# Foosball table for homes and clubs

**Who and why**
- Families, offices and clubs want a full-size table soccer game that looks like furniture and stands up to hard play.
- Two to four players, on the long sides, work eight rods, four a team. Indoor use, no power.

**Play**
- Field at least 1,050 x 600 mm, for the usual 35 mm ball.
- A foot should be able to touch a ball at rest anywhere on the field.
- A released row stays at any angle. A row slides with 5 N or less.
- After a goal the ball comes back by itself to the side that conceded.
- Each team can keep its score up to five.

**Size and mass**
- Table without rods: at most 1,600 x 900 mm.
- At most 2,000 mm across with all handles pulled out.
- Handles 780 to 980 mm above the floor.
- At most 115 kg.
- Can be levelled on floors up to 20 mm out.

**Loads and safety**
- 800 N from a player leaning on the edge, and 300 N down on a handle pulled right out, together, without tipping.
- 200 N sideways at rod height, in any direction.
- Shots of 10 m/s, which put 420 N on a foot.
- At least 20 mm of finger room between handle and table.

**Upkeep**
- Parts that wear where the rods pass through the table can be changed at home without taking a row apart.
- Litter can be cleared from the ball's path with a screwdriver.

**Making and cost**
- 300 tables a year, middle price: cost matters, but not ahead of looks and play.
- Made by a furniture shop with a small moulding section.
- Its router takes a board of full table length only up to 300 mm wide.
- Its moulds cannot have unscrewing cores.

---

## What the loads ask

The worst load is the 300 N on a handle pulled right out: it bends the rod and tries to tip the table. The 200 N sideways push works on the joints between legs and cabinet, 535 mm above the floor. A 420 N shot acts 48 mm below the rod's axis (65.5 − 17.5), so each man must pass 20 N·m into his rod.

## Field, rods and reach

The rods lie 65.5 mm above the field at a pitch of 128.5 mm. The toes swing at a radius of about 63.2 mm, so they clear the field by 2.3 mm and the next row's toes by 2.1 mm.

Reach sets the pitch. A toe touches a ball whose centre is up to √(80.7² − 48²) = 64.8 mm from the rod, and half the pitch is 64.25 mm, so no strip is left between two rods. Longer men at a pitch of 150.5 mm would allow a field of 1,208 mm, but they reach only 68 mm and leave strips of 150.5 − 136 = 14.5 mm. The bumpers are 12 mm long, so an end man's foot comes within 19.5 mm of the side wall and still reaches 64.7 mm to a ball that touches it. Every row travels further than its men stand apart.

A ball against the end wall lies 60.8 mm from the goal row's rod. In the goal mouth it could come to rest further off, so there the field stops 15 mm short of the wall: 63.3 mm from the rod the ball tips over the edge and drops.

A row's travel is 622 mm less the distance between its end men. That decides how many men guard the goal:

| Goal row | Travel | Width with handles out | Result |
|---|---|---|---|
| One man | 622 mm | 2,326 mm | Over 2,000 mm |
| Three men, 206 mm apart | 210 mm | 1,502 mm | Covers the 200 mm goal and the corners |

The other rows have two, five and three men. The two-man row travels furthest, 361 mm, and sets the width: 2 x 902 = 1,804 mm.

## Rods that do not bend

The rod is a 15.9 mm tube with a 10 mm bore. With the hand at mid-handle, the lever to the bearing's outer end is 470 mm: 300 x 470 = 141 N·m. On a section modulus of 333 mm³ that is 420 MPa, which would bend a plain structural steel. At the end man's pin hole, turned the worst way, it is about 129 N·m on 210 mm³, or 610 MPa. With the hand at the handle's very end it is about 700 MPa. So the tube is 42CrMo4, quenched and tempered to a yield of about 900 MPa, then chromed.

Telescopic rods would keep the far tips inside the table, but the men's pins cross the bore. One-piece tubes stay.

## Men that stay where they are left

An 18 g steel weight in the head, 19 mm above the axis, balances the foot. The remaining unbalance is at most an estimated 25 g·mm a man, or 1.2 N·mm for five. Bearing friction on a 1.4 kg row, at a coefficient as low as 0.1, holds 11 N·mm. A 4 mm spring pin carries the shot: 20 N·m over 15.9 mm is 1.3 kN on each shear plane, against 5.6 kN by ISO 8752. The man is weaker: the pin's ends press on his nylon with about 48 MPa, and whether it lasts under repeated shots is to be tested.

## Bearings that come out past the rod

| Guide | Changing it | Result |
|---|---|---|
| One-piece bush | Unpin the men or the handle | Fails the brief |
| Two half shells and a nut | Back the nut off about three turns, draw the halves inward | Chosen |

The rod wall is 38 mm thick: side, liner and two facings. It holds a 30 mm long bearing with 0.3 mm of play on the rod. The thread has two starts, so any two halves match. The halves are moulded with it; the nut's thread is cut on a lathe, as we have no unscrewing core.

## Bringing the ball back

End trays would be simplest, but the players stand at the sides. Instead the ball hits a 45° board behind the goal, drops past the field's end and rolls down a 3.5° ramp to the middle. There a lane at 8° takes it to a pocket on the conceding side, where a 22 mm lip stops it. The tightest gap is 51 mm, where the ramp passes the bulkhead. Each ramp is held by four screws from below and drops out through the open bottom.

## Cabinet and base

The side is 403 mm deep, too wide for the router at this length, so it is two dowelled boards of 148 and 255 mm under one veneer. Sheet of 25 mm for walls and field would add about 16 kg and break the mass limit, so they are 18 mm.

The feet stand 307 mm from the centre line. Leaning gives 800 x 74 mm = 59 N·m and the handle 300 x 531 mm = 159 N·m, against 981 N x 307 mm = 301 N·m from the table's weight.

Each leg is held by two M8 studs in steel cross dowels, so no stud pulls on a thread in end grain. If one leg took the whole 200 N, a stud would carry 200 x 535 / 75 = 1.4 kN. Lengthwise, an X of braces ties each pair of legs and cuts the sway; crosswise the leg joints work alone.

## Pieces, materials and processes

| Pieces | Material | Process | What it asks of the shape |
|---|---|---|---|
| Sides, ends, liners, goal walls | MDF | Saw, rout | Round inside corners; housings 1 mm deeper than the boards enter |
| Field | MDF | Saw; drill and jigsaw the goal notches | Round corners in the notches; nothing to rout on so wide a board |
| Lanes | MDF | Saw, paint | Plain rectangles |
| Field, wall and top facings | Phenolic laminate | Laser, glue | 1 mm to trim where an edge is filed flush |
| Outer facings | Two-ply ash veneer | Laser, glue, varnish | The same |
| Bulkheads, cheeks, ramps, decks, leg boards | Plywood | Saw or rout | Work from flat faces |
| Legs, braces | Ash | Saw, drill; rout the lap; varnish | One brace shape for all four |
| Brackets | Mild steel S235 | Laser, bend, blacken | Bend reliefs |
| Rods | 42CrMo4 tube | Saw, drill, grind, chrome | Pin holes in one plane |
| Men's weights | Steel C10C | Cold-head, zinc-plate | No undercut in the socket |
| Men | PA6-GF30 | Mould round the weight, ream, drill | Draft; slotted leg and foot |
| Bearing halves / nuts | Acetal / PA6 | Mould / mould and turn | Parting through the axis / run-out groove |
| Handles, score posts | TPU, ABS | Mould, drill | Cored |
| Bumpers | Natural rubber | Compression mould | Holes along the pull |
| Beads | Maple | Turn, varnish | One chucking |
| Serve sleeves / pocket rims / edge strips | PVC / ABS / PET | Saw / laser and bend / saw | Stock tube and sheet |

Pins, screws, studs, cross dowels, inserts, levellers, the rods' tip caps and the ball are bought.

## Order of assembly

1. Join bulkheads, divider and lanes; add the goal boxes, field and goal walls.
2. Close with the sides and leg boards, then the ends. Screw on the ramps.
3. Bolt on the legs, then the glued braces and their brackets.
4. Glue on decks, pocket rims and outer facings; file flush.
5. Fit the bearings. Feed each rod through bearings, bumpers and men, then pin men and handle and glue the cap on the tip.
6. Fit the scorers and level the table.

## Check against the brief

| Target | Verdict |
|---|---|
| Field | Met: 1,056 x 686 mm between the walls |
| Ball reachable everywhere | Met at nominal sizes only: a toe reaches at least 64.7 mm, and half the pitch is 64.25 mm; the tolerances of holes, toes and ball must be summed against that before release |
| Row holds any angle | To be tested; unbalance is at most about 11% of friction |
| Slides at 5 N | To be tested; at a coefficient as high as 0.2, 1.5 kg x 9.81 x 0.2 = 2.9 N for the heaviest row |
| Ball returns to the conceding side | Met by layout; rolling to be tested |
| Score to five | Met: five beads a team |
| Table size | Met: 1,416 x 780 mm over the bearing nuts |
| Width with handles out | Met: 1,804 mm |
| Handle height | Met: 869 mm, 892 mm with the levellers out |
| Mass | About 100 kg by estimate; to be weighed |
| Floor 20 mm out | Met: 23 mm with the insert's thread full |
| No tipping | Met: 218 N·m, or 238 with the hand at the handle's very end, against 301 N·m at the estimated mass |
| Strength under lean, handle, push and shot | To be tested; rod, pin and leg stud worked by hand only |
| Finger room | Met: 24 mm |
| Wear parts, litter | Met: the worn halves come out past the rod; four screws a ramp |
| 300 a year, shop limits | Limits met: full-length boards are at most 255 mm wide, and no mould unscrews; the shop's hours for 300 tables are still to be worked out |
| Middle price | Not costed; materials, bought parts and labour must be priced before release |

The two-man rod's tip comes 422 mm out on the opponents' side, where it can hit a player, or a small child in the face. So every rod ends in a rubber cap, stretched over the tip and glued, with 8 mm of rubber ahead of the steel. A rod that stopped inside the wall would be 60 mm shorter, but its cap would pinch a finger against the nut; this length keeps the cap 24 mm off it. The cap softens a blow and doesn't prevent it, so small children must be kept clear of the long sides during play. The hazard stays open: the buyer has yet to say whether homes can take the table on that condition; if not, the rods and the way the men are pinned must change.

Weak spots, open until a first table has been tried:
- Only its own thread friction locks a bearing nut, so it may need retightening.
- The toes have about 0.5 mm of reach to spare and 2.3 mm of room over the field, so the rod holes must be well placed and the field flat.
- The levellers' inserts are short for end grain, though the leg stands on their flanges.
- The men grip the rod by 0.02 mm, which depends on careful reaming.

design.py (build123d, millimetres) builds the pieces and their assembly, and ends with product, the parts list, where each made piece names the folder of its shop programs. Its other words: bodies: what moves as one, the first standing still; joins: how the copies of a body hold; joints: a tree, each at 0 in the pose drawn; stops: copies that meet at the end of a range; order: each copy with the way it comes from, and how far; show: about six seconds of the product at work; carries: the load of its use; yearly: how many are made in a year; spec: the ratings, loads, sizes and flows of such a product. Part 1 of 2:

FILE: design.py
"""Foosball table: a mitred cabinet with side ball return, on an X-braced ash base."""
from math import cos, radians, sin, tan

from build123d import *


# Cabinet. Its heights count from the playing surface, its lengths and widths from the centre spot.
LENGTH, WIDTH, FIELD_Z = 1416, 762, 803
TOP, BOTTOM, FACING = 110, -293, 1
TRIM = 1  # the outer facings are laid this much proud, then filed flush and eased; they are drawn as laid
CORE_L, CORE_W = LENGTH - 2 * FACING, WIDTH - 2 * FACING
PLANK_Z = -38  # under its veneer a side is two dowelled boards, each of which fits the router
THIN, BOARD, THICK = 9, 18, 25  # sheet thicknesses
HOUSING, GLUE_GAP, END_PLAY = 6, 0.3, 1  # how far a board enters its housing, and its play across and at each end
HOUSING_DEPTH = HOUSING + END_PLAY
FACED = BOARD + FACING  # the field and the walls round it are MDF under a hard laminate
ROUTED_R = 3.5  # the goal mouth and other inside corners are round
INSIDE_X, INSIDE_Y = CORE_L / 2 - BOARD, CORE_W / 2 - BOARD
FIELD_X, FIELD_Y, SPAN = 528, INSIDE_Y - FACED, 2 * (INSIDE_Y + HOUSING)
GOAL_W, GOAL_H, GOAL_BACK = 200, 77, FIELD_X + FACED
GOAL_NOTCH = FACED + 15 - END_PLAY / 2  # in the goal mouth the field stops 15 short of the wall, within the goalie's reach
FIELD_L, FIELD_MID = 2 * GOAL_BACK - END_PLAY, -FACING - BOARD / 2  # the field runs on under the goal walls
FACED_SPAN, ROD_WALL = 2 * (INSIDE_Y - END_PLAY), WIDTH / 2 - FIELD_Y
DECK_X, DECK_Z = GOAL_BACK + GLUE_GAP / 2, TOP - THICK
ROD_PITCH, ROD_Z, WALL_HOLE = 128.5, 65.5, 30
FACING_HOLE = 38  # the facings stay clear of the bearing seats, under flange and nut
ROD_HOLES = [((i - 3.5) * ROD_PITCH, ROD_Z) for i in range(8)]
NOTCH_D, NOTCH_AT, NOTCH_DEPTH = 8, 14, 6  # a notch each side of a hole keys the bearing, its seam upright
NOTCHES = [(x + s * NOTCH_AT, z) for x, z in ROD_HOLES for s in (-1, 1)]
SERVE_D, SERVE_WALL, SERVE_AT = 42, 1, (10, 75)  # off centre, toward the server's own midfield rod
SERVE_HOLE = SERVE_D + GLUE_GAP
POCKET_W, POCKET_H, POCKET_R, POCKET_Z, RIM = 161, 84, 6, -91, 1
RIM_W = FACING + BOARD
STRIP_W, STRIP_T = 15, 0.5  # clear strips turn a slow ball away from the side walls

# Ball return
LANE_W, LANE_L, LANE_SLOPE, LIP = 216, 359, 8, 22
LANE_Z = POCKET_Z - POCKET_H / 2 - LIP
BULKHEAD_X, BULKHEAD_Z, DIVIDER_H = LANE_W / 2 + BOARD, -180, 105
PORT_W, PORT_H, PORT_Y, PORT_Z = 80, 76, 55, -81
CHEEK_Y, CHEEK_Z, RELIEF_D = (GOAL_W + BOARD) / 2, -100, 10
RAMP_W, RAMP_L, RAMP_SLOPE, RAMP_Z = 244, 410, 3.5, -95
RAMP_SCREWS_X, RAMP_SCREW_L, CHEEK_PILOT_DEPTH = (80, 360), 35, 27
GOAL_BOX_W, GOAL_FLOOR_X, GOAL_FLOOR_STEP = GOAL_W + 2 * HOUSING, 520, 1  # the ball steps down from the goal's floor to the ramp
GOAL_FLOOR_L = INSIDE_X - GOAL_FLOOR_X - END_PLAY
TONGUE_W, TONGUE_L = 72, 24
GUIDE_W, GUIDE_H, GUIDE_ANGLE, GUIDE_Y = 18, 30, 30, 20
GUIDE_L = (GOAL_W / 2 + GUIDE_Y - END_PLAY) / sin(radians(GUIDE_ANGLE))
STRIKE_L, STRIKE_SLOPE, STRIKE_X, STRIKE_Z = 80, 45, INSIDE_X - 58, 76

# Carcass fixings
LEG_BOARD_W, LEG_BOARD_Z = 150, BOTTOM + 25
LEG_BOARD_X, LEG_BOARD_MID = INSIDE_X + HOUSING - LEG_BOARD_W, LEG_BOARD_Z + THICK / 2
BLOCK, BLOCK_Z = 40, LEG_BOARD_Z + THICK
BLOCK_SCREWS = {0: (75, 195), 90: (50, 170)}  # the way they point: their heights on the corner block
SCREW_D, SCREW_CLEAR, SCREW_PILOT, SCREW_HEAD, SCREW_L, PILOT_DEPTH = 4, 4.5, 2.8, 8, 55, 16
DOWEL_D, DOWEL_L, DOWEL_PLAY, DOWEL_DEPTH, DOWELS_X = 8, 30, 0.05, 16, (-540, -180, 180, 540)
LINER_DOWELS, LINER_DOWEL_DEPTH = ((-385, 55), (385, 55)), 14  # they keep the bearing holes of side and liner in line

# Rods: men, their pitch, and the wall hole that the rod runs in
ROWS = {"Goalie rod": (3, 206, 0), "Defence rod": (2, 261, 1), "Midfield rod": (5, 121, 3), "Attack rod": (3, 184, 5)}
ROD_D, ROD_BORE, ROD_CHAMFER = 15.9, 10, 0.4
PIN_D, PIN_L, PIN_WALL, PIN_GRIP = 4, 26, 0.8, 0.04  # a spring pin is 4.4 to 4.6 when free; it is drawn closed in its hole
GRIP_Y = 414  # the nearest that a handle or a tip's cap comes to the centre line; a finger's room stays at the nut
CAP_D, CAP_L, CAP_BORE, CAP_SEAT, CAP_EDGE = 25, 28, 15.5, 20, 4
TIP_Y = GRIP_Y + CAP_SEAT
HANDLE_L, HANDLE_VENT, FACET = 127, 7, 22.5
HANDLE_BORE, HANDLE_SEAT, HANDLE_LEAD_IN, HANDLE_PIN = 15.5, 120, 1, 57  # stretched over the rod and pushed home, then pinned
HANDLE_FLATS = {0: 24, 6: 28.5, 16: 30, 28: 29, 42: 26.5, 56: 29.5, 70: 31.5, 88: 32.5, 106: 32.5, 118: 32, 124: 29, HANDLE_L: 22}
BUMPER_D, BUMPER_L, BUMPER_BORE, BUMPER_R = 31, 12, 15.5, 1
BUMPER_HOLES, BUMPER_HOLE_D, BUMPER_HOLE_R, BUMPER_HOLE_L = 12, 3.5, 11.5, 7

# Man
DRAFT, MAN_BORE, MAN_PIN_HOLE = 1, ROD_D - 0.02, PIN_D - 0.1  # reamed and drilled, so that he grips both rod and pin
WASHER_D, WASHER_T, HUB_W, HUB_D, CHEST_D = 32, 3, 32, 25, 27
HEAD_Z, CROWN_D, BRIM_Z, BRIM_D, FACE_D, NECK_D = 34, 10, 22.5, 28, 23, 21
FOOT_W, FOOT_Z, INSTEP_Z, TOE_Z, HEEL_X, INSTEP_X, HEEL_R, INSTEP_R = 25, -32, -41, -64, -13, 8, 120, 40
SHIN_R, SHIN_SECTIONS = 5.5, {0: (22.5, 16.5), INSTEP_Z: (15, 15)}  # height: depth and width; deepest the way he kicks
LEG_SLOT_Z, LEG_SLOT_ENDS, LEG_SLOT_TOP, LEG_SLOT_BOTTOM, LEG_WEB = -10, (-31, -34), 7, 5.5, 3
FOOT_CORE = ((-7.5, -35), (-1.5, -55), (1.5, -55), (2, -35))  # the slot has a tail, or the toe is too thick to mould
FOOT_CORE_R, FOOT_TAIL_R = 3.5, 1.5
WEIGHT_Z, WEIGHT_D, WEIGHT_L = 19, 17, 15
WEIGHT_PIN_D, WEIGHT_SOCKET = 5.5, 10  # in the mould the weight sits on a pin, which leaves a hole in the nape

# Bearing: two keyed halves and a nut clamp the wall. The halves leave the mould with their thread;
# the nut's is cut, in place of an unscrewing core
FLANGE_D, FLANGE_T, SEAM = 47, 4, 1.4
NUT_AF, NUT_T, COLLAR_D, COLLAR_L, NUT_BORE = 45, 5, 25, 4, 18.5
BEARING_BORE, SHELL_L = 16.2, 26
SPIGOT_D, LUG_D, SPIGOT_FROM, SPIGOT_TO = 29.8, 7.8, 2, 5.5  # the spigot seats in the wall and its lug in the notch
THREAD_D, THREAD_H, THREAD_TIP, THREAD_FLANK, THREAD_PLAY = 24, 1.2, 0.8, 30, 0.3
THREAD_LEAD, THREAD_TURNS, THREAD_FROM = 6, 4, 3.5
RUN_OUT_D, RUN_OUT_W, RUN_OUT_Z, NUT_CORED = 24.4, 5, 6.5, 20.5
# The nut's thread lies against the flanks of the halves, as it does when drawn tight.
NUT_THREAD_FROM = ROD_WALL - THREAD_FROM - THREAD_TURNS * THREAD_LEAD - THREAD_PLAY / 2 * tan(radians(THREAD_FLANK))
KEY_W, KEY_L, KEY_H, KEY_Z, KEY_PLAY = 1.4, 4, 1.5, 1.5, 0.3
SLEEVE_D, SLEEVE_L, NUT_DEPTH, RECESS_D, RECESS_L = 29.7, 31, 33, 40, 2

# Scorer and ball
SCORER_X, POST_Y, POST_AF, POST_H, POST_TAPER = 650, 84, 25, 34, 1.5
POST_WALL, POST_BOSS, DECK_PILOT_DEPTH = 3, 8, 22
WIRE_D, WIRE_Z, WIRE_HOLE, WIRE_L = 5, 22, 5.1, 2 * POST_Y - 10
BEAD_D, BEAD_W, BEAD_R, BEAD_BORE, BEAD_PITCH, BEADS = 31, 14, 6, 5.5, 14.2, 5
BEAD_STOP = POST_Y - POST_AF / 2
BEAD_TRAVEL = 2 * BEAD_STOP - (BEADS - 1) * BEAD_PITCH - BEAD_W
BALL_D, BALL_AT, SHOT_ANGLE, SHOT = 35, (234, -215), 26.5, 345

# Base. Its heights count from the floor.
LEG, LEG_X, LEG_Y, LEG_Z, LEG_R = 100, 636, 307, 22, 3
LEG_L, LEG_INNER, LEG_FACE = FIELD_Z + LEG_BOARD_Z - LEG_Z, LEG_X - LEG / 2, LEG_Y + LEG / 2
BRACE_H, BRACE_T, BRACE_R, BRACE_ANGLE, BRACE_Z = 82, 40, 4, 9.8, 260
BRACE_REACH, BRACE_RISE = LEG_INNER / cos(radians(BRACE_ANGLE)), LEG_INNER * tan(radians(BRACE_ANGLE))
CROSS_L = 2 * (LEG_INNER - END_PLAY)
SHEET, BEND_R, CHANNEL_L, CHANNEL_H, TAB_L, RELIEF_W = 2.5, 2.5, 163, 89, 80, 3
WEB_Y = CHANNEL_H / 2 - SHEET - BEND_R
TAB_HOLE, BRACE_HOLES, BRACKET_HOLE = 39, (34, 136), 9
HEX_AF, LAG_HEAD, FLAT_WASHER_BORE, FLAT_WASHER_D, FLAT_WASHER_T = 13, 5.5, 9.5, 22.2, 2
LAG_D, LAG_L, LAG_PILOT = 8, 40, 5.5
STUD_D, STUD_OFFSET, STUD_IN, STUD_OUT, STUD_HOLE_DEPTH, STUD_CLEAR, STUD_NUT = 8, 25, 80, 40, 84, 9, 6.8
CROSS_DOWEL_D, CROSS_DOWEL_L, CROSS_DOWEL_DROP = 16, 30, 70  # each stud pulls on a steel dowel that lies across the grain
STUD_WASHER_D, STUD_WASHER_T = 28, 3
NYLON_RING_D, NYLON_RING_H, LOCK_NUT_AF, LOCK_NUT_T = 12, 2.4, 16, 5
PAD_D = 60
PAD_T, STEM_D, STEM_L, STEM_PITCH, STEM_AF, STEM_HEX = 9, 10, 60, 1.5, 17, 6
INSERT_D, INSERT_L, INSERT_FLANGE_D, INSERT_FLANGE_T, INSERT_PILOT, INSERT_DEPTH = 16, 30, 22, 2, 13.5, 70

ON_Z = (Align.CENTER, Align.CENTER, Align.MIN)
FROM_X, FROM_TOP = (Align.MIN, Align.CENTER), (Align.CENTER, Align.MAX)
SIGNS = (-1, 1)


def way(angle):
    return Vector(cos(radians(angle)), sin(radians(angle)))


def slanted(start, angle, length, run_out=0):
    """The housing for a thin board whose upper face runs from start at that angle."""
    middle = Vector(start) + way(angle - 90) * THIN / 2
    return middle - way(angle) * run_out, middle + way(angle) * length, THIN


def upright(x, low, high, thickness=BOARD):
    return (x, low), (x, high), thickness


def ramp_line(x, above=0):
    return x, RAMP_Z + above + (x - LANE_W / 2) * tan(radians(RAMP_SLOPE))


# Housings: the two ends of the centre line, and the thickness of the board that stands in it
BULKHEAD_HOUSINGS = [upright(s * (BULKHEAD_X - BOARD / 2), BULKHEAD_Z, -FACED) for s in SIGNS]
UPPER_HOUSINGS = [((-GOAL_BACK, FIELD_MID), (GOAL_BACK, FIELD_MID), BOARD),
                  *[upright(s * (BULKHEAD_X - BOARD / 2), PLANK_Z - THIN, -BOARD) for s in SIGNS],
                  *[upright(s * (GOAL_BACK - BOARD / 2), -THIN, TOP + THIN) for s in SIGNS]]
LOWER_HOUSINGS = BULKHEAD_HOUSINGS + [((s * LEG_BOARD_X, LEG_BOARD_MID), (s * LENGTH / 2, LEG_BOARD_MID), THICK) for s in SIGNS]
END_HOUSINGS = [((-WIDTH / 2, LEG_BOARD_MID), (WIDTH / 2, LEG_BOARD_MID), THICK)] + [upright(s * CHEEK_Y, CHEEK_Z, DECK_Z) for s in SIGNS]
BULKHEAD_OUTER = [upright(s * CHEEK_Y, RAMP_Z, -THIN) for s in SIGNS]
BULKHEAD_INNER = [upright(0, -FACED - DIVIDER_H, -THIN, THIN)] + [slanted((-s * INSIDE_Y, LANE_Z), s * LANE_SLOPE, s * LANE_L, s * THIN) for s in SIGNS]
GOAL_FLOOR_AT = ramp_line(GOAL_FLOOR_X, GOAL_FLOOR_STEP)
CHEEK_HOUSINGS = [slanted(GOAL_FLOOR_AT, RAMP_SLOPE, GOAL_FLOOR_L + THIN), slanted((STRIKE_X, STRIKE_Z), -STRIKE_SLOPE, STRIKE_L, BOARD)]
CHEEK_RELIEFS = [ramp_line(GOAL_FLOOR_X), (GOAL_BACK, -FACED)]
CHEEK_OUTLINE = [ramp_line(BULKHEAD_X - HOUSING), CHEEK_RELIEFS[0], (GOAL_FLOOR_X, CHEEK_Z), (INSIDE_X + HOUSING, CHEEK_Z),
                 (INSIDE_X + HOUSING, DECK_Z), (GOAL_BACK, DECK_Z), CHEEK_RELIEFS[1], (BULKHEAD_X - HOUSING, -FACED)]

# Holes for the fixings
BLOCK_SEATS = [Plane(Vector(0, 0, z) - way(a) * BLOCK / 2, z_dir=-way(a)) for a, heights in BLOCK_SCREWS.items() for z in heights]
SIDE_PILOTS, END_PILOTS = ([(s * (inside - BLOCK / 2), BLOCK_Z + z) for s, heights in zip(SIGNS, BLOCK_SCREWS.values()) for z in heights]
                           for inside in (INSIDE_X, INSIDE_Y))
DECK_PILOTS = [(SCORER_X - DECK_X, s * POST_Y, THICK) for s in SIGNS]
STUD_HOLES = [(LEG_X - LEG_BOARD_X + d, s * (LEG_Y - d)) for s in SIGNS for d in (-STUD_OFFSET, STUD_OFFSET)]
BRACE_PILOTS = [(s * (BRACE_REACH - x), 0) for s in SIGNS for x in BRACE_HOLES]
DOWEL_SEATS = [Plane((x, PLANK_Z, BOARD / 2), z_dir=(0, 1, 0)) for x in DOWELS_X]
RAMP_SEATS = [Plane((x, s * CHEEK_Y, -THIN), z_dir=(0, 0, -1)) for x in RAMP_SCREWS_X for s in SIGNS]
CHEEK_PILOTS = [Plane(Vector(LANE_W / 2, RAMP_Z) + way(RAMP_SLOPE) * x, z_dir=way(RAMP_SLOPE - 90)) for x in RAMP_SCREWS_X]


def stroke(row):
    men, pitch, _ = ROWS[row]
    return 2 * (FIELD_Y - FLANGE_T - BUMPER_L) - HUB_W - (men - 1) * pitch


def men_along(row):
    men, pitch, _ = ROWS[row]
    return [(i - (men - 1) / 2) * pitch for i in range(men)]


def grip(row):
    """Where the handle begins, from the middle of the row."""
    return -GRIP_Y - stroke(row) / 2


def rod_ends(row):
    return grip(row) - HANDLE_SEAT, TIP_Y + stroke(row) / 2


def pins_along(row):
    return [*men_along(row), grip(row) - HANDLE_PIN]


# Cabinet

def housings(lines):
    with BuildSketch() as slots:
        for start, end, thickness in lines:
            SlotCenterPoint((Vector(start) + Vector(end)) / 2, end, thickness + GLUE_GAP)
    return slots.sketch


def rod_wall_holes(diameter=WALL_HOLE):
    with BuildSketch() as holes:
        with Locations(*ROD_HOLES):
            Circle(diameter / 2)
        with Locations(SERVE_AT):
            Circle(SERVE_HOLE / 2)
    return holes.sketch


def pocket_opening(play=0):
    with BuildSketch() as opening, Locations((0, POCKET_Z)):
        RectangleRounded(POCKET_W + 2 * RIM + play, POCKET_H + 2 * RIM + play, POCKET_R + RIM)
    return opening.sketch


def wall(length, low, high, mitre=0):
    """An upright board, lying on its outer face."""
    with BuildPart() as blank:
        with BuildSketch(Plane.XZ.offset(-high)):
            Trapezoid(length, BOARD, 90 - mitre, align=(Align.CENTER, Align.MIN))
        extrude(amount=high - low)
    return blank.part


def slab(length, width, thickness):
    with BuildPart() as blank:
        with BuildSketch():
            Rectangle(length, width, align=FROM_X)
        extrude(amount=thickness)
    return blank.part


def ring(bore, diameter, length):
    with BuildPart() as blank:
        Cylinder(diameter / 2, length, align=ON_Z)
        Hole(bore / 2)
    return blank.part


def make_side_liner():
    with BuildPart() as liner:
        add(wall(2 * (FIELD_X - END_PLAY), GLUE_GAP, TOP))
        extrude(rod_wall_holes(), amount=BOARD, mode=Mode.SUBTRACT)
        with Locations(*LINER_DOWELS):
            Hole(DOWEL_D / 2)
        with Locations((0, 0, BOARD)), Locations(*NOTCHES):
            Hole(NOTCH_D / 2, NOTCH_DEPTH)
    return liner.part


def make_liner_facing():
    with BuildPart() as facing:
        with BuildSketch():
            with Locations((0, TOP)):
                Rectangle(2 * FIELD_X - END_PLAY, TOP - GLUE_GAP, align=FROM_TOP)
            add(rod_wall_holes(FACING_HOLE), mode=Mode.SUBTRACT)
        extrude(amount=FACING)
    return facing.part


def make_serve_sleeve():
    return ring(SERVE_D - 2 * SERVE_WALL, SERVE_D, ROD_WALL)


def make_upper_side():
    with BuildPart() as side:
        add(wall(CORE_L, PLANK_Z, TOP, mitre=45))
        extrude(rod_wall_holes(), amount=BOARD, mode=Mode.SUBTRACT)
        with BuildSketch(Plane.XY.offset(BOARD)):
            add(housings(UPPER_HOUSINGS))
        extrude(amount=-HOUSING_DEPTH, mode=Mode.SUBTRACT)
        with Locations(*DOWEL_SEATS):
            Hole(DOWEL_D / 2, DOWEL_DEPTH)
        with Locations((0, 0, BOARD)), Locations(*LINER_DOWELS):
            Hole(DOWEL_D / 2, LINER_DOWEL_DEPTH)
    return side.part


def make_lower_side():
    with BuildPart() as side:
        add(wall(CORE_L, BOTTOM, PLANK_Z, mitre=45))
        with BuildSketch(Plane.XY.offset(BOARD)):
            add(housings(LOWER_HOUSINGS))
        extrude(amount=-HOUSING_DEPTH, mode=Mode.SUBTRACT)
        extrude(pocket_opening(), amount=BOARD, mode=Mode.SUBTRACT)
        with Locations(*DOWEL_SEATS):
            Hole(DOWEL_D / 2, DOWEL_DEPTH)
        with Locations((0, 0, BOARD)), Locations(*SIDE_PILOTS):
            Hole(SCREW_PILOT / 2, PILOT_DEPTH)
    return side.part


def make_end_panel():
    with BuildPart() as panel:
        add(wall(CORE_W, BOTTOM, TOP, mitre=45))
        with BuildSketch(Plane.XY.offset(BOARD)):
            add(housings(END_HOUSINGS))
        extrude(amount=-HOUSING_DEPTH, mode=Mode.SUBTRACT)
        with Locations((0, 0, BOARD)), Locations(*END_PILOTS):
            Hole(SCREW_PILOT / 2, PILOT_DEPTH)
    return panel.part


def goal_mouth():
    with BuildSketch() as mouth, Locations((0, GOAL_H)):
        RectangleRounded(GOAL_W, GOAL_H + THIN, ROUTED_R, align=FROM_TOP)
    return mouth.sketch


def make_goal_wall():
    with BuildPart() as goal:
        add(wall(SPAN, 0, TOP))
        extrude(goal_mouth(), amount=BOARD, mode=Mode.SUBTRACT)
    return goal.part


def make_goal_facing():
    with BuildPart() as facing:
        with BuildSketch():
            with Locations((0, TOP)):
                Rectangle(FACED_SPAN, TOP, align=FROM_TOP)
            add(goal_mouth(), mode=Mode.SUBTRACT)
        extrude(amount=FACING)
    return facing.part


def make_corner_block():
    with BuildPart() as block:
        Box(BLOCK, BLOCK, DECK_Z - BLOCK_Z, align=ON_Z)
        with Locations(*BLOCK_SEATS):
            CounterSinkHole(SCREW_CLEAR / 2, SCREW_HEAD / 2, counter_sink_angle=90)
    return block.part


def field_sheet(width, thickness):
    """A sheet of the field, notched at both goal mouths."""
    with BuildPart() as sheet:
        add(slab(FIELD_L, width, thickness))
        with BuildSketch(), Locations((0, 0), (FIELD_L, 0)):
            RectangleRounded(2 * GOAL_NOTCH, GOAL_W, ROUTED_R)
        extrude(amount=thickness, mode=Mode.SUBTRACT)
    return sheet.part


def make_playfield():
    return field_sheet(SPAN, BOARD)

def make_field_facing():
    return field_sheet(FACED_SPAN, FACING)


def make_edge_strip():
    return slab(2 * (FIELD_X - END_PLAY), STRIP_W, STRIP_T)


def make_deck():
    with BuildPart() as deck:
        add(slab(INSIDE_X - GOAL_BACK - GLUE_GAP, 2 * (INSIDE_Y - GLUE_GAP), THICK))
        with Locations(*DECK_PILOTS):
            Hole(SCREW_PILOT / 2, DECK_PILOT_DEPTH)
    return deck.part


def make_side_facing():
    with BuildPart() as facing:
        with BuildSketch():
            with Locations((0, TOP)):
                Rectangle(LENGTH + 2 * TRIM, TOP - BOTTOM + TRIM, align=FROM_TOP)
            add([rod_wall_holes(FACING_HOLE), pocket_opening(GLUE_GAP)], mode=Mode.SUBTRACT)
        extrude(amount=FACING)
    return facing.part


def make_end_facing():
    return slab(CORE_W, TOP - BOTTOM + TRIM, FACING)


def make_top_facing():
    """One seamless laminate over the decks and the edges of the walls. Pins in the scorers' holes guide it as it is laid."""
    with BuildPart() as facing:
        with BuildSketch():
            Rectangle(LENGTH + 2 * TRIM, WIDTH + 2 * TRIM)
            Rectangle(2 * (FIELD_X - TRIM), 2 * (FIELD_Y - TRIM), mode=Mode.SUBTRACT)
        extrude(amount=FACING)
        with GridLocations(2 * SCORER_X, 2 * POST_Y, 2, 2):
            Hole(SCREW_CLEAR / 2)
    return facing.part

def make_pocket_rim():
    """Edge banding round the pocket opening; its joint is at the top."""
    with BuildPart() as rim:
        with BuildSketch():
            add(pocket_opening())
            with Locations((0, POCKET_Z)):
                RectangleRounded(POCKET_W, POCKET_H, POCKET_R, mode=Mode.SUBTRACT)
                Rectangle(RIM, POCKET_H, align=(Align.CENTER, Align.MIN), mode=Mode.SUBTRACT)
        extrude(amount=RIM_W)
    return rim.part


def make_leg_board():
    with BuildPart() as board:
        add(slab(LEG_BOARD_W, SPAN, THICK))
        with Locations(*STUD_HOLES):
            Hole(STUD_CLEAR / 2)
    return board.part


# Ball return

def port():
    with BuildSketch() as opening, Locations((PORT_Y, PORT_Z)):
        RectangleRounded(PORT_W, PORT_H, ROUTED_R)
    return opening.sketch


def make_bulkhead():
    """One wall of the lanes; it also bears the field."""
    with BuildPart() as bulkhead:
        add(wall(SPAN, BULKHEAD_Z, -FACED))
        extrude(port(), amount=BOARD, mode=Mode.SUBTRACT)
        with BuildSketch():
            add(housings(BULKHEAD_INNER))
        extrude(amount=HOUSING_DEPTH, mode=Mode.SUBTRACT)
        with BuildSketch(Plane.XY.offset(BOARD)):
            add(housings(BULKHEAD_OUTER))
        extrude(amount=-HOUSING_DEPTH, mode=Mode.SUBTRACT)
    return bulkhead.part


def make_cheek(hand):
    """One side of the goal box and the ramp. The two hands are housed on opposite faces."""
    with BuildPart() as cheek:
        with BuildSketch():
            Polygon(*CHEEK_OUTLINE, align=None)
        extrude(amount=BOARD / 2, both=True)
        with Locations(*CHEEK_RELIEFS):
            Hole(RELIEF_D / 2)
        with BuildSketch(Plane.XY.offset(hand * BOARD / 2)):
            add(housings(CHEEK_HOUSINGS))
        extrude(amount=-hand * HOUSING_DEPTH, mode=Mode.SUBTRACT)
        with Locations(*CHEEK_PILOTS):
            Hole(SCREW_PILOT / 2, CHEEK_PILOT_DEPTH)
    return cheek.part


def make_ramp():  # unscrews from below, to clear the return; its tongue reaches through the bulkhead's port
    with BuildPart() as ramp:
        with BuildSketch() as plan:
            with Locations((TONGUE_L, 0)):
                Rectangle(RAMP_L - TONGUE_L, RAMP_W, align=FROM_X)
            with Locations((0, PORT_Y)):
                Rectangle(TONGUE_L, TONGUE_W, align=FROM_X)
            fillet(plan.vertices().group_by(Axis.X)[1].sort_by(Axis.Y)[1:3], ROUTED_R)
        extrude(amount=-THIN)
        with Locations(*RAMP_SEATS):
            CounterSinkHole(SCREW_CLEAR / 2, SCREW_HEAD / 2, counter_sink_angle=90)
    return ramp.part


def make_goal_floor():
    return slab(GOAL_FLOOR_L, GOAL_BOX_W, -THIN)


def make_ball_guide():  # steers the ball across the ramp to the port
    with BuildPart() as guide:
        with BuildSketch():
            slope = tan(radians(GUIDE_ANGLE))
            Polygon((0, 0), (GUIDE_W * slope, -GUIDE_W), (GUIDE_L - GUIDE_W / slope, -GUIDE_W), (GUIDE_L, 0), align=None)
        extrude(amount=GUIDE_H)
    return guide.part


def make_strike_board():
    return slab(STRIKE_L, GOAL_BOX_W, -THIN)


def make_lane():
    return slab(LANE_L, LANE_W + 2 * HOUSING, -THIN)


def make_divider():
    return slab(DIVIDER_H, LANE_W + 2 * HOUSING, -THIN)


# Play parts

def make_rod(row):
    handle_end, tip = rod_ends(row)
    with BuildPart() as rod:
        with BuildSketch(Plane.XZ.offset(-tip)):
            Circle(ROD_D / 2)
            Circle(ROD_BORE / 2, mode=Mode.SUBTRACT)
        extrude(amount=tip - handle_end)
        chamfer(rod.edges().filter_by(GeomType.CIRCLE), ROD_CHAMFER)
        with Locations(Plane.YZ), Locations(*[(y, 0) for y in pins_along(row)]):
            Hole(PIN_D / 2)
    return rod.part


def foot_core():
    """The slot through the foot, cored from one side."""
    with BuildPart() as core:
        with BuildSketch(Plane.XZ.offset(-HUB_W / 2)) as slot:
            Polygon(*FOOT_CORE, align=None)
            fillet(slot.vertices().group_by(Axis.Y)[-1], FOOT_CORE_R)
            fillet(slot.vertices().group_by(Axis.Y)[0], FOOT_TAIL_R)
        extrude(amount=HUB_W, taper=-0.6 * DRAFT)
    return core.part


def drafted(depth, width):
    """The corners of an oblong whose sides fall away from the parting."""
    return [(s * x, s * (width / 2 - tan(radians(DRAFT)) * abs(x))) for s in SIGNS for x in (depth / 2, 0, -depth / 2)]


WEIGHT_SEAT = Plane.YZ.shift_origin((0, 0, WEIGHT_Z))


def man_moulding():
    """He faces +x; the rod runs along y."""
    lean, shoulder = tan(radians(DRAFT)), HUB_W / 2 - WASHER_T
    heel, toe, instep = (HEEL_X, FOOT_Z - 1), (0, TOE_Z), (INSTEP_X, INSTEP_Z)
    with BuildPart() as man:
        # Foot: a curved wedge, its sides drafted from the parting
        with BuildSketch(Plane.XZ) as foot:
            with BuildLine():
                Polyline(instep, (2, FOOT_Z), heel)
                RadiusArc(heel, toe, -HEEL_R)
                RadiusArc(toe, instep, -INSTEP_R)
            make_face()
            fillet(foot.vertices(), 1)
        extrude(amount=FOOT_W, both=True)
        with BuildSketch():
            Polygon(*drafted(2 * FOOT_W, FOOT_W), align=None)
        extrude(amount=2 * TOE_Z, mode=Mode.INTERSECT)
        # Leg
        for z, size in SHIN_SECTIONS.items():
            with BuildSketch(Plane.XY.offset(z)) as shin:
                Polygon(*drafted(*size), align=None)
                fillet([corner for corner in shin.vertices() if abs(corner.X) > SHIN_R], SHIN_R)
        loft()
        # Neck, face and cap
        with BuildSketch(Plane.YZ):
            with BuildLine():
                body = Polyline((CROWN_D / 2, HEAD_Z - lean * CROWN_D / 2), (0, HEAD_Z), (0, 0), (NECK_D / 2, 0),
                                (NECK_D / 2, ROD_D / 2), (FACE_D / 2, BRIM_Z - 0.5), (BRIM_D / 2, BRIM_Z))
                RadiusArc(body @ 1, body @ 0, -BRIM_D / 2)
            make_face()
        revolve(axis=Axis.Z)
        # Chest between two thrust washers
        with BuildSketch(Plane.YZ):
            with BuildLine():
                Polyline((0, 0), (HUB_W / 2, 0), (HUB_W / 2, ROD_D / 2), (HUB_W / 2 - 0.15, WASHER_D / 2),
                         (shoulder + 0.2, WASHER_D / 2), (shoulder, HUB_D / 2), (shoulder - 1.5, HUB_D / 2))
                mirror(about=Plane.YZ)
                ThreePointArc((1.5 - shoulder, HUB_D / 2), (0, CHEST_D / 2), (shoulder - 1.5, HUB_D / 2))
            make_face()
        revolve(axis=Axis.Y)
        # The leg is slotted from back and front
        for s, low in zip(SIGNS, LEG_SLOT_ENDS):
            with BuildSketch(Plane.YZ.offset(s * LEG_WEB / 2)) as slot:
                Polygon((-LEG_SLOT_BOTTOM / 2, low), (LEG_SLOT_BOTTOM / 2, low), (LEG_SLOT_TOP / 2, LEG_SLOT_Z), (-LEG_SLOT_TOP / 2, LEG_SLOT_Z), align=None)
                fillet(slot.vertices(), 2)
            extrude(amount=s * WASHER_D / 2, taper=-2 * DRAFT, mode=Mode.SUBTRACT)
        add(foot_core(), mode=Mode.SUBTRACT)
        # The room of the weight and of the pin that carries it
        with Locations(WEIGHT_SEAT):
            add([weight_ball(), weight_pin()], mode=Mode.SUBTRACT)
    return man.part


def make_man():
    with BuildPart() as man:
        add(man_moulding())
        with Locations(Plane.XZ):
            Hole(MAN_BORE / 2)
        with Locations(Plane.YZ):
            Hole(MAN_PIN_HOLE / 2)
    return man.part


def weight_ball():
    with BuildPart() as ball:
        Sphere(WEIGHT_D / 2)
        Cylinder(WEIGHT_D, WEIGHT_L, mode=Mode.INTERSECT)
    return ball.part


def weight_pin():
    with BuildPart() as pin:
        with BuildSketch(Plane.XY.offset(WEIGHT_SOCKET - WEIGHT_L / 2)):
            Circle(WEIGHT_PIN_D / 2)
        extrude(amount=-WEIGHT_D)
    return pin.part


def make_counterweight():  # balances the foot about the rod
    with BuildPart() as weight:
        add(weight_ball())
        add(weight_pin(), mode=Mode.SUBTRACT)
    return weight.part


def turned(*profile):
    """A round piece from its (radius, height) corners."""
    with BuildPart() as piece:
        with BuildSketch(Plane.YZ):
            Polygon(*profile, align=None)
        revolve(axis=Axis.Z)
    return piece.part


def handle_body():
    """Eight facets that follow one waisted outline."""
    with BuildPart() as body:
        for z, across in HANDLE_FLATS.items():
            with BuildSketch(Plane.XY.offset(z)):
                RegularPolygon(across / 2, 8, major_radius=False)
        loft()
    return body.part


HANDLE_PIN_SEAT = Plane((0, 0, HANDLE_PIN), z_dir=way(FACET))


def handle_core():
    seat, vent = HANDLE_BORE / 2, HANDLE_VENT / 2
    return turned((0, 0), (seat + HANDLE_LEAD_IN, 0), (seat, 2 * HANDLE_LEAD_IN), (seat, HANDLE_SEAT), (vent, HANDLE_SEAT), (vent, HANDLE_L + 5), (0, HANDLE_L + 5))


def make_handle():
    with BuildPart() as handle:
        add(handle_body())
        add(handle_core(), mode=Mode.SUBTRACT)
        with Locations(HANDLE_PIN_SEAT):
            Hole(PIN_D / 2)
    return handle.part


def make_bumper():
    with BuildPart() as bumper:
        Cylinder(BUMPER_D / 2, BUMPER_L, align=ON_Z)
        fillet(bumper.edges().filter_by(GeomType.CIRCLE), BUMPER_R)
        Hole(BUMPER_BORE / 2)
        with Locations((0, 0, BUMPER_L)), PolarLocations(BUMPER_HOLE_R, BUMPER_HOLES):
            Hole(BUMPER_HOLE_D / 2, BUMPER_HOLE_L)
    return bumper.part


def bearing_key(side, play=0):
    """The tab on one edge of a bearing half; with play, the groove in its other edge."""
    with BuildPart() as key:
        with BuildSketch(Plane.XZ), Locations((side * (BEARING_BORE + THREAD_D) / 4, KEY_Z)):
            SlotOverall(KEY_L + play, KEY_W + play, rotation=90)
        extrude(amount=side * (KEY_H + play))
    return key.part


def bearing_seam():
    """The groove across the flange where the two halves meet."""
    with BuildPart() as seam, Locations((0, 0, -FLANGE_T)):
        Box(2 * FLANGE_D, SEAM, FLANGE_T)
    return seam.part


def bearing_thread(crest_d, start):
    """The ridges, turn by turn. With two starts the thread is the same when turned half round, so any two halves match."""
    height = THREAD_H + 0.1  # the ridge's foot is sunk in the shell
    with BuildPart() as ridge:
        with BuildLine():
            Helix(THREAD_LEAD, THREAD_LEAD, crest_d / 2)
        with BuildSketch(Plane.XZ), Locations((crest_d / 2, 0)):
            Trapezoid(THREAD_TIP + 2 * height * tan(radians(THREAD_FLANK)), height, 90 - THREAD_FLANK, rotation=-90, align=FROM_TOP)
        sweep(is_frenet=True)
    return [Pos(0, 0, start + i * THREAD_LEAD) * Rot(0, 0, 90 * s) * ridge.part for i in range(THREAD_TURNS) for s in SIGNS]


def make_bearing_half():
    lean, crest = tan(radians(DRAFT)), (THREAD_D - THREAD_PLAY) / 2
    root, lug = crest - THREAD_H, NOTCH_AT + NOTCH_D / 2
    with BuildPart() as half:
        with BuildSketch(Plane.XZ) as section:
            Polygon((BEARING_BORE / 2, -FLANGE_T), (FLANGE_D / 2, 0.3 - FLANGE_T), *[(d / 2, lean * (FACING_HOLE - d) / 2) for d in (FLANGE_D, THREAD_D)],
                    (THREAD_D / 2, SPIGOT_FROM), (lug, SPIGOT_FROM + 0.2), (lug, SPIGOT_TO - 0.2), (root, SPIGOT_TO),
                    (root, SHELL_L), (BEARING_BORE / 2, SHELL_L), align=None)
            fillet(section.vertices().group_by(Axis.X)[-1].sort_by(Axis.Y)[0], 1.5)
        revolve(axis=Axis.Z)
        with BuildSketch(Plane.XY.offset(SPIGOT_FROM)):  # the spigot and its lug
            Circle(FLANGE_D / 2)
            Circle(SPIGOT_D / 2, mode=Mode.SUBTRACT)
            with Locations((0, NOTCH_AT)):
                Circle(LUG_D / 2, mode=Mode.SUBTRACT)
        extrude(amount=SPIGOT_TO, mode=Mode.SUBTRACT)
        add(bearing_thread(2 * crest, THREAD_FROM))
        add(turned((0, -SHELL_L), (root - 0.5 + 2 * SHELL_L, -SHELL_L), (root - 0.5, SHELL_L), (0, SHELL_L)), mode=Mode.INTERSECT)  # lead-in
        split(bisect_by=Plane.ZX)
        add(bearing_key(1))
        add([bearing_key(-1, KEY_PLAY), bearing_seam()], mode=Mode.SUBTRACT)
    return half.part


def nut_core():
    floor, front, lean = SLEEVE_L - NUT_DEPTH, -NUT_T - COLLAR_L, tan(radians(0.6 * DRAFT))
    return turned((0, front), (NUT_BORE / 2, front), (NUT_BORE / 2 + 0.1, floor), (NUT_CORED / 2, floor), (NUT_CORED / 2 + lean * NUT_DEPTH, SLEEVE_L), (0, SLEEVE_L))


def nut_moulding():
    with BuildPart() as nut:
        with BuildSketch() as hexagon:
            RegularPolygon(NUT_AF / 2, 6, major_radius=False, rotation=90)
            fillet(hexagon.vertices(), 2)
        extrude(amount=-NUT_T, taper=DRAFT)
        with BuildSketch(Plane.XY.offset(-NUT_T)):
            Circle(COLLAR_D / 2)
        extrude(amount=-COLLAR_L, taper=3 * DRAFT)
        Hole(RECESS_D / 2, RECESS_L)
        with BuildSketch(Plane.XY.offset(-RECESS_L)):
            Circle(SLEEVE_D / 2)
        extrude(amount=RECESS_L + SLEEVE_L, taper=0.6 * DRAFT)
        add(nut_core(), mode=Mode.SUBTRACT)
    return nut.part


def make_bearing_nut():
    with BuildPart() as nut:
        add(nut_moulding())
        with Locations((0, 0, SLEEVE_L)):
            CounterSinkHole(THREAD_D / 2 - THREAD_H, RUN_OUT_D / 2, SLEEVE_L - RUN_OUT_Z, counter_sink_angle=90)
        with Locations((0, 0, RUN_OUT_Z)):
            Cylinder(RUN_OUT_D / 2, RUN_OUT_W, align=ON_Z, mode=Mode.SUBTRACT)
        add(bearing_thread(THREAD_D, NUT_THREAD_FROM), mode=Mode.SUBTRACT)
    return nut.part


def post_hollow():
    with BuildPart() as hollow:
        with BuildSketch():
            RegularPolygon(POST_AF / 2 - POST_WALL, 8, major_radius=False, rotation=FACET)
        extrude(amount=POST_H - POST_WALL, taper=POST_TAPER)
        with BuildSketch():
            Circle(POST_BOSS / 2)
        extrude(amount=POST_H, taper=-0.6 * DRAFT, mode=Mode.SUBTRACT)
    return hollow.part


def post_screw_hole():
    return turned((0, 0), (SCREW_CLEAR / 2, 0), (SCREW_CLEAR / 2 + 0.35, POST_H - 1.4), (SCREW_HEAD / 2, POST_H), (0, POST_H))


def score_post_blank():
    with BuildPart() as post:
        with BuildSketch():
            RegularPolygon(POST_AF / 2, 8, major_radius=False, rotation=FACET)
        extrude(amount=POST_H, taper=POST_TAPER)
        chamfer(post.edges().group_by(Axis.Z)[-1], 1)
        add([post_hollow(), post_screw_hole()], mode=Mode.SUBTRACT)
    return post.part


def make_score_post():
    with BuildPart() as post:
        add(score_post_blank())
        with Locations(Plane((0, POST_AF / 2, WIRE_Z), z_dir=(0, 1, 0))):
            Hole(WIRE_HOLE / 2, POST_WALL + 2)
    return post.part


def make_score_wire():
    with BuildPart() as wire:
        Cylinder(WIRE_D / 2, WIRE_L)
    return wire.part


def make_bead():
    with BuildPart() as bead:
        Cylinder(BEAD_D / 2, BEAD_W, align=ON_Z)
        fillet(bead.edges().filter_by(GeomType.CIRCLE), BEAD_R)
        Hole(BEAD_BORE / 2)
    return bead.part


# Base

def stud_seats(hand):
    return [Plane((hand * d, d, LEG_L)) for d in (-STUD_OFFSET, STUD_OFFSET)]


def cross_dowel_seats(hand):
    """The middle of each cross dowel; it goes in from the leg's inner face."""
    return [Plane(stud.offset(-CROSS_DOWEL_DROP).origin, z_dir=(0, 1, 0)) for stud in stud_seats(hand)]


def leg_holes(hand):
    """Seat, diameter and depth of the holes for the cross dowels, the studs, the lag screws and the insert. The braced face looks to -y."""
    dowels = [(p.offset(LEG / 2 - p.origin.Y), CROSS_DOWEL_D, (LEG + CROSS_DOWEL_L) / 2 - p.origin.Y) for p in cross_dowel_seats(hand)]
    lags = [Plane((hand * (TAB_HOLE - LEG / 2), -LEG / 2, BRACE_Z - LEG_Z + s * BRACE_RISE), z_dir=(0, -1, 0)) for s in SIGNS]
    return [*dowels, *[(p, STUD_CLEAR, STUD_HOLE_DEPTH) for p in stud_seats(hand)], *[(p, LAG_PILOT, LAG_L) for p in lags],
            (Plane.YX, INSERT_PILOT, INSERT_DEPTH)]

def make_leg(hand):
    with BuildPart() as leg:
        with BuildSketch():
            RectangleRounded(LEG, LEG, LEG_R)
        extrude(amount=LEG_L)
        for seat, diameter, depth in leg_holes(hand):
            with Locations(seat):
                Hole(diameter / 2, depth)
    return leg.part


def make_brace():
    with BuildPart() as brace:
        with BuildSketch(Plane.YZ):
            RectangleRounded(BRACE_H, BRACE_T, BRACE_R)
        extrude(amount=BRACE_REACH + BRACE_H, both=True)
        Box(CROSS_L, CROSS_L, 2 * BRACE_T, rotation=(0, 0, -BRACE_ANGLE), mode=Mode.INTERSECT)
        Box(BRACE_REACH, BRACE_H + GLUE_GAP, BRACE_T, rotation=(0, 0, -2 * BRACE_ANGLE), align=ON_Z, mode=Mode.SUBTRACT)  # half-lap
        with Locations(*BRACE_PILOTS):
            Hole(LAG_PILOT / 2)
    return brace.part


def flange_start(hand, side):
    """A flange begins at its bend relief, just clear of the leg."""
    return RELIEF_W / 2 - hand * side * (CHANNEL_H / 2 - SHEET) * tan(radians(BRACE_ANGLE))


def bracket_holes(hand):
    return [way(hand * BRACE_ANGLE) * -TAB_HOLE, *[Vector(x, 0) for x in BRACE_HOLES]]


def bracket_web(hand):
    """The flat of the bracket: the channel's back along x, and the tab that lies level on the leg."""
    with BuildSketch() as web:
        skew = hand * WEB_Y * tan(radians(BRACE_ANGLE))
        Polygon((skew, -WEB_Y), (CHANNEL_L, -WEB_Y), (CHANNEL_L, WEB_Y), (-skew, WEB_Y), align=None)
        Rectangle(TAB_L, CHANNEL_H, rotation=hand * BRACE_ANGLE, align=(Align.MAX, Align.CENTER))
        fillet(web.vertices().sort_by(Axis.X)[:2], 1.5)
        with Locations(*[(flange_start(hand, s) - RELIEF_W / 2, s * (WEB_Y + 5)) for s in SIGNS]):
            SlotCenterToCenter(10, RELIEF_W, rotation=90, mode=Mode.SUBTRACT)
        with Locations(*bracket_holes(hand)):
            Circle(BRACKET_HOLE / 2, mode=Mode.SUBTRACT)
    return web.sketch

def make_bracket(hand):
    with BuildPart() as bracket:
        extrude(bracket_web(hand), amount=SHEET)
        for s in SIGNS:
            with BuildSketch(Plane.YZ.offset(CHANNEL_L)), Locations((0, SHEET + BRACE_T)):
                RectangleRounded(CHANNEL_H, 2 * (SHEET + BRACE_T), BEND_R + SHEET)
                RectangleRounded(CHANNEL_H - 2 * SHEET, 2 * BRACE_T, BEND_R, mode=Mode.SUBTRACT)
                with Locations((s * (WEB_Y + BRACE_T), -BRACE_T)):
                    Rectangle(2 * BRACE_T, 2 * BRACE_T, mode=Mode.INTERSECT)
            extrude(amount=flange_start(hand, s) - CHANNEL_L)
    return bracket.part


# Bought parts

def make_dowel():
    with BuildPart() as dowel:
        Cylinder((DOWEL_D - DOWEL_PLAY) / 2, DOWEL_L)
    return dowel.part


def make_washer():
    return ring(FLAT_WASHER_BORE, FLAT_WASHER_D, FLAT_WASHER_T)


def make_stud_washer():
    return ring(STUD_CLEAR, STUD_WASHER_D, STUD_WASHER_T)


def make_cross_dowel():  # a screwdriver in its slot turns its thread to the stud
    with BuildPart() as dowel:
        Cylinder((CROSS_DOWEL_D - 0.2) / 2, CROSS_DOWEL_L, rotation=(90, 0, 0))
        Hole(STUD_D / 2)
        with Locations((0, CROSS_DOWEL_L / 2)):
            Box(1.5, 4, CROSS_DOWEL_D, mode=Mode.SUBTRACT)
    return dowel.part


def make_insert():  # the leg stands on its flange
    with BuildPart() as insert:
        Cylinder(INSERT_D / 2, INSERT_L, align=ON_Z)
        Cylinder(INSERT_FLANGE_D / 2, INSERT_FLANGE_T, rotation=(180, 0, 0), align=ON_Z)
        Hole(STEM_D / 2)
    return insert.part


def hexagon(across, height):
    with BuildPart() as head:
        with BuildSketch():
            RegularPolygon(across / 2, 6, major_radius=False)
        extrude(amount=height)
        add(turned((0, 0), (across / 2 + 2 * height, 0), (across / 2 - 0.2, height), (0, height)), mode=Mode.INTERSECT)
    return head.part


def make_wood_screw(length):
    return turned((0, 0), (0, -length), (SCREW_D / 2, 1.2 * SCREW_D - length), (SCREW_D / 2, (SCREW_D - SCREW_HEAD) / 2), (SCREW_HEAD / 2, 0))


def make_lag_screw():
    with BuildPart() as screw:
        add(hexagon(HEX_AF, LAG_HEAD))
        add(turned((0, 0), (0, -LAG_L), (LAG_D / 2, LAG_D - LAG_L), (LAG_D / 2, 0)))
    return screw.part


def make_stud():
    return turned((0, -STUD_IN), (STUD_D / 2, -STUD_IN), (STUD_D / 2, STUD_OUT), (0, STUD_OUT))


def make_stud_nut():
    with BuildPart() as nut:
        add(hexagon(HEX_AF, STUD_NUT))
        Cylinder(NYLON_RING_D / 2, STUD_NUT + NYLON_RING_H, align=ON_Z)
        Hole(STUD_D / 2)
    return nut.part


def make_lock_nut():  # jams the leveller against its insert
    with BuildPart() as nut:
        add(hexagon(LOCK_NUT_AF, LOCK_NUT_T))
        Hole(STEM_D / 2)
    return nut.part


def make_spring_pin():
    with BuildPart() as pin:
        with BuildSketch(Plane.YZ):
            Circle((PIN_D + PIN_GRIP) / 2)
            Circle(PIN_D / 2 - PIN_WALL, mode=Mode.SUBTRACT)
            Rectangle(PIN_D, 0.3, align=FROM_X, mode=Mode.SUBTRACT)
        extrude(amount=PIN_L / 2, both=True)
    return pin.part


def make_tip_cap():  # stretched over the rod's tip, on glue
    return turned((CAP_BORE / 2, 0), (CAP_D / 2, 0), (CAP_D / 2, CAP_L - CAP_EDGE), (CAP_D / 2 - CAP_EDGE, CAP_L), (0, CAP_L), (0, CAP_SEAT), (CAP_BORE / 2, CAP_SEAT))


def make_leveller():
    with BuildPart() as leveller:
        Cylinder(PAD_D / 2, PAD_T, align=ON_Z)
        fillet(leveller.edges().filter_by(GeomType.CIRCLE), 3)
        with Locations((0, 0, PAD_T)):
            add(hexagon(STEM_AF, STEM_HEX))
            Cylinder(STEM_D / 2, STEM_HEX + STEM_L, align=ON_Z)
    return leveller.part


def make_ball():
    with BuildPart() as ball:
        Sphere(BALL_D / 2)
    return ball.part


# Places. The table is the same when turned half round, so most pieces come in pairs.
FLOOR, CABINET = Pos(0, 0, 0), Pos(0, 0, FIELD_Z)
TEAMS = {"Yellow": Rot(0, 0, 0), "Black": Rot(0, 0, 180)}
FAR_FACE, FAR_SIDE = Plane.XZ.offset(-WIDTH / 2).location, Plane.XZ.offset(-CORE_W / 2).location
# As the rods stand: team, row, how far it is pushed in from the middle, and how far the feet swing forward
RODS = [("Yellow", "Goalie rod", -8, 9), ("Yellow", "Defence rod", 29, 5), ("Yellow", "Midfield rod", 6, 0), ("Yellow", "Attack rod", 35, 8),
        ("Black", "Goalie rod", 40, -1), ("Black", "Defence rod", -8, 2), ("Black", "Midfield rod", 29, 7), ("Black", "Attack rod", 75, -2)]


def pair(*places, base=CABINET):
    return [base * turn * place for turn in TEAMS.values() for place in places]


def rod_at(team, row, slide, swing):
    return CABINET * TEAMS[team] * Pos(ROD_HOLES[ROWS[row][2]][0], slide, ROD_Z) * Rot(0, -swing, 0)


def men_at(*teams):
    return [rod_at(*rod) * Pos(0, y, 0) for rod in RODS if rod[0] in teams for y in men_along(rod[1])]


def legs_at(hand):
    return pair(Pos(hand * LEG_X, -LEG_Y, LEG_Z), base=FLOOR)


def brackets_at(hand):
    """Both ends of the front brace that slopes this way."""
    middle = Plane((0, -LEG_FACE - SHEET, BRACE_Z), x_dir=(1, 0, 0), z_dir=(0, 1, 0)).location
    return [middle * Rot(0, 0, end - hand * BRACE_ANGLE) * Pos(-BRACE_REACH, 0, 0) for end in (0, 180)]


DOWELS = pair(*[FAR_SIDE * seat.location for seat in DOWEL_SEATS], *[FAR_SIDE * Pos(*at, 2 * BOARD - END_PLAY - DOWEL_L / 2) for at in LINER_DOWELS])
BLOCKS = pair(*[Pos(s * (INSIDE_X - BLOCK / 2), INSIDE_Y - BLOCK / 2, BLOCK_Z) * Rot(0, 0, 45 - 45 * s) for s in SIGNS])
BLOCK_SCREW_PLACES = [at * seat.location for at in BLOCKS for seat in BLOCK_SEATS]
LEGS = legs_at(-1) + legs_at(1)
BEARINGS = pair(*[Pos(x, FIELD_Y, z) * Rot(-90, 0, 0) for x, z in ROD_HOLES])  # all the nuts come tight at the same angle
RAMP = Pos(LANE_W / 2, 0, RAMP_Z) * Rot(0, -RAMP_SLOPE, 0)
POSTS = pair(*[Pos(SCORER_X, s * POST_Y, TOP + FACING) * Rot(0, 0, 90 + 90 * s) for s in SIGNS])
WIRES = [CABINET * Pos(s * SCORER_X, 0, TOP + FACING + WIRE_Z) * Rot(90, 0, 0) for s in (1, -1)]
BEAD_PLACES = [wire * Pos(0, 0, i * BEAD_PITCH - BEAD_STOP) for wire in WIRES for i in range(BEADS)]
BLOND = (0, 5, 6, 7, 8)
STUDS = [at * seat.location for hand in SIGNS for at in legs_at(hand) for seat in stud_seats(hand)]
STUD_TOPS = pair(*[Pos(LEG_BOARD_X + x, y, BLOCK_Z) for x, y in STUD_HOLES])
LAGS = pair(*[at * Pos(hole) * Rot(180, 0, 0) for hand in SIGNS for at in brackets_at(hand) for hole in bracket_holes(hand)], base=FLOOR)
CROSS = Pos(0, BRACE_T / 2 - LEG_FACE, BRACE_Z)

if __name__ == "__main__":
    def copies(piece, places):
        return [place * piece for place in places]

    def rods(row):
        return copies(make_rod(row), [rod_at(*rod) for rod in RODS if rod[1] == row])

    man, bead = make_man(), make_bead()
    assembly = Compound(children=[
        *copies(make_upper_side(), pair(FAR_SIDE)),  # Upper side
        *copies(make_lower_side(), pair(FAR_SIDE)),  # Lower side
        *copies(make_dowel(), DOWELS),  # Dowel
        *copies(make_side_liner(), pair(FAR_SIDE * Pos(0, 0, BOARD))),  # Side liner
        *copies(make_liner_facing(), pair(FAR_SIDE * Pos(0, 0, 2 * BOARD))),  # Liner facing
        *copies(make_serve_sleeve(), pair(FAR_FACE * Pos(*SERVE_AT))),  # Serve sleeve
        *copies(make_side_facing(), pair(FAR_FACE)),  # Side facing
        *copies(make_pocket_rim(), pair(FAR_FACE)),  # Pocket rim
        *copies(make_end_panel(), pair(Rot(0, 0, 180) * Plane.YZ.offset(-CORE_L / 2).location)),  # End panel
        *copies(make_end_facing(), pair(Pos(CORE_L / 2, -CORE_W / 2, (TOP + BOTTOM - TRIM) / 2) * Plane.YZ.location)),  # End facing
        *copies(make_goal_wall(), pair(Plane.YZ.offset(FIELD_X + FACING).location)),  # Goal wall
        *copies(make_goal_facing(), pair(Plane.YZ.offset(FIELD_X).location)),  # Goal facing
        *copies(make_corner_block(), BLOCKS),  # Corner block
        *copies(make_wood_screw(SCREW_L), BLOCK_SCREW_PLACES),  # Block screw
        CABINET * Pos(-FIELD_L / 2, 0, -FACED) * make_playfield(),  # Playfield-1
        CABINET * Pos(-FIELD_L / 2, 0, -FACING) * make_field_facing(),  # Field facing-1
        *copies(make_edge_strip(), pair(Pos(END_PLAY - FIELD_X, FIELD_Y - STRIP_W / 2, 0))),  # Edge strip
        *copies(make_deck(), pair(Pos(DECK_X, 0, DECK_Z))),  # Deck
        CABINET * Pos(0, 0, TOP) * make_top_facing(),  # Top facing-1
        *copies(make_leg_board(), pair(Pos(LEG_BOARD_X, 0, LEG_BOARD_Z))),  # Leg board
        *copies(make_bulkhead(), pair(Plane.YZ.offset(LANE_W / 2).location)),  # Bulkhead
        *copies(make_cheek(1), pair(Plane.XZ.offset(-CHEEK_Y).location)),  # Left cheek
        *copies(make_cheek(-1), pair(Plane.XZ.offset(CHEEK_Y).location)),  # Right cheek
        *copies(make_ramp(), pair(RAMP)),  # Ramp
        *copies(make_wood_screw(RAMP_SCREW_L), pair(*[RAMP * seat.location for seat in RAMP_SEATS])),  # Ramp screw
        *copies(make_goal_floor(), pair(Pos(GOAL_FLOOR_X, 0, GOAL_FLOOR_AT[1]) * Rot(0, -RAMP_SLOPE, 0))),  # Goal floor
        *copies(make_ball_guide(), pair(RAMP * Pos(TONGUE_L, GUIDE_Y, 0) * Rot(0, 0, -GUIDE_ANGLE))),  # Ball guide
        *copies(make_strike_board(), pair(Pos(STRIKE_X, 0, STRIKE_Z) * Rot(0, STRIKE_SLOPE, 0))),  # Strike board
        *copies(make_lane(), pair(Pos(0, INSIDE_Y, LANE_Z) * Rot(0, 0, -90) * Rot(0, -LANE_SLOPE, 0))),  # Lane
        CABINET * Pos(0, THIN / 2, -FACED) * Rot(0, 0, 90) * Rot(0, 90, 0) * make_divider(),  # Divider-1
        *rods("Goalie rod"),  # Goalie rod
        *rods("Defence rod"),  # Defence rod
        *rods("Midfield rod"),  # Midfield rod
        *rods("Attack rod"),  # Attack rod
        *copies(man, men_at("Yellow")),  # Yellow man
        *copies(man, men_at("Black")),  # Black man
        *copies(make_counterweight(), [at * WEIGHT_SEAT.location for at in men_at(*TEAMS)]),  # Counterweight
        *copies(make_handle(), [rod_at(*rod) * Pos(0, grip(rod[1]), 0) * Rot(90, 0, -FACET) for rod in RODS]),  # Handle
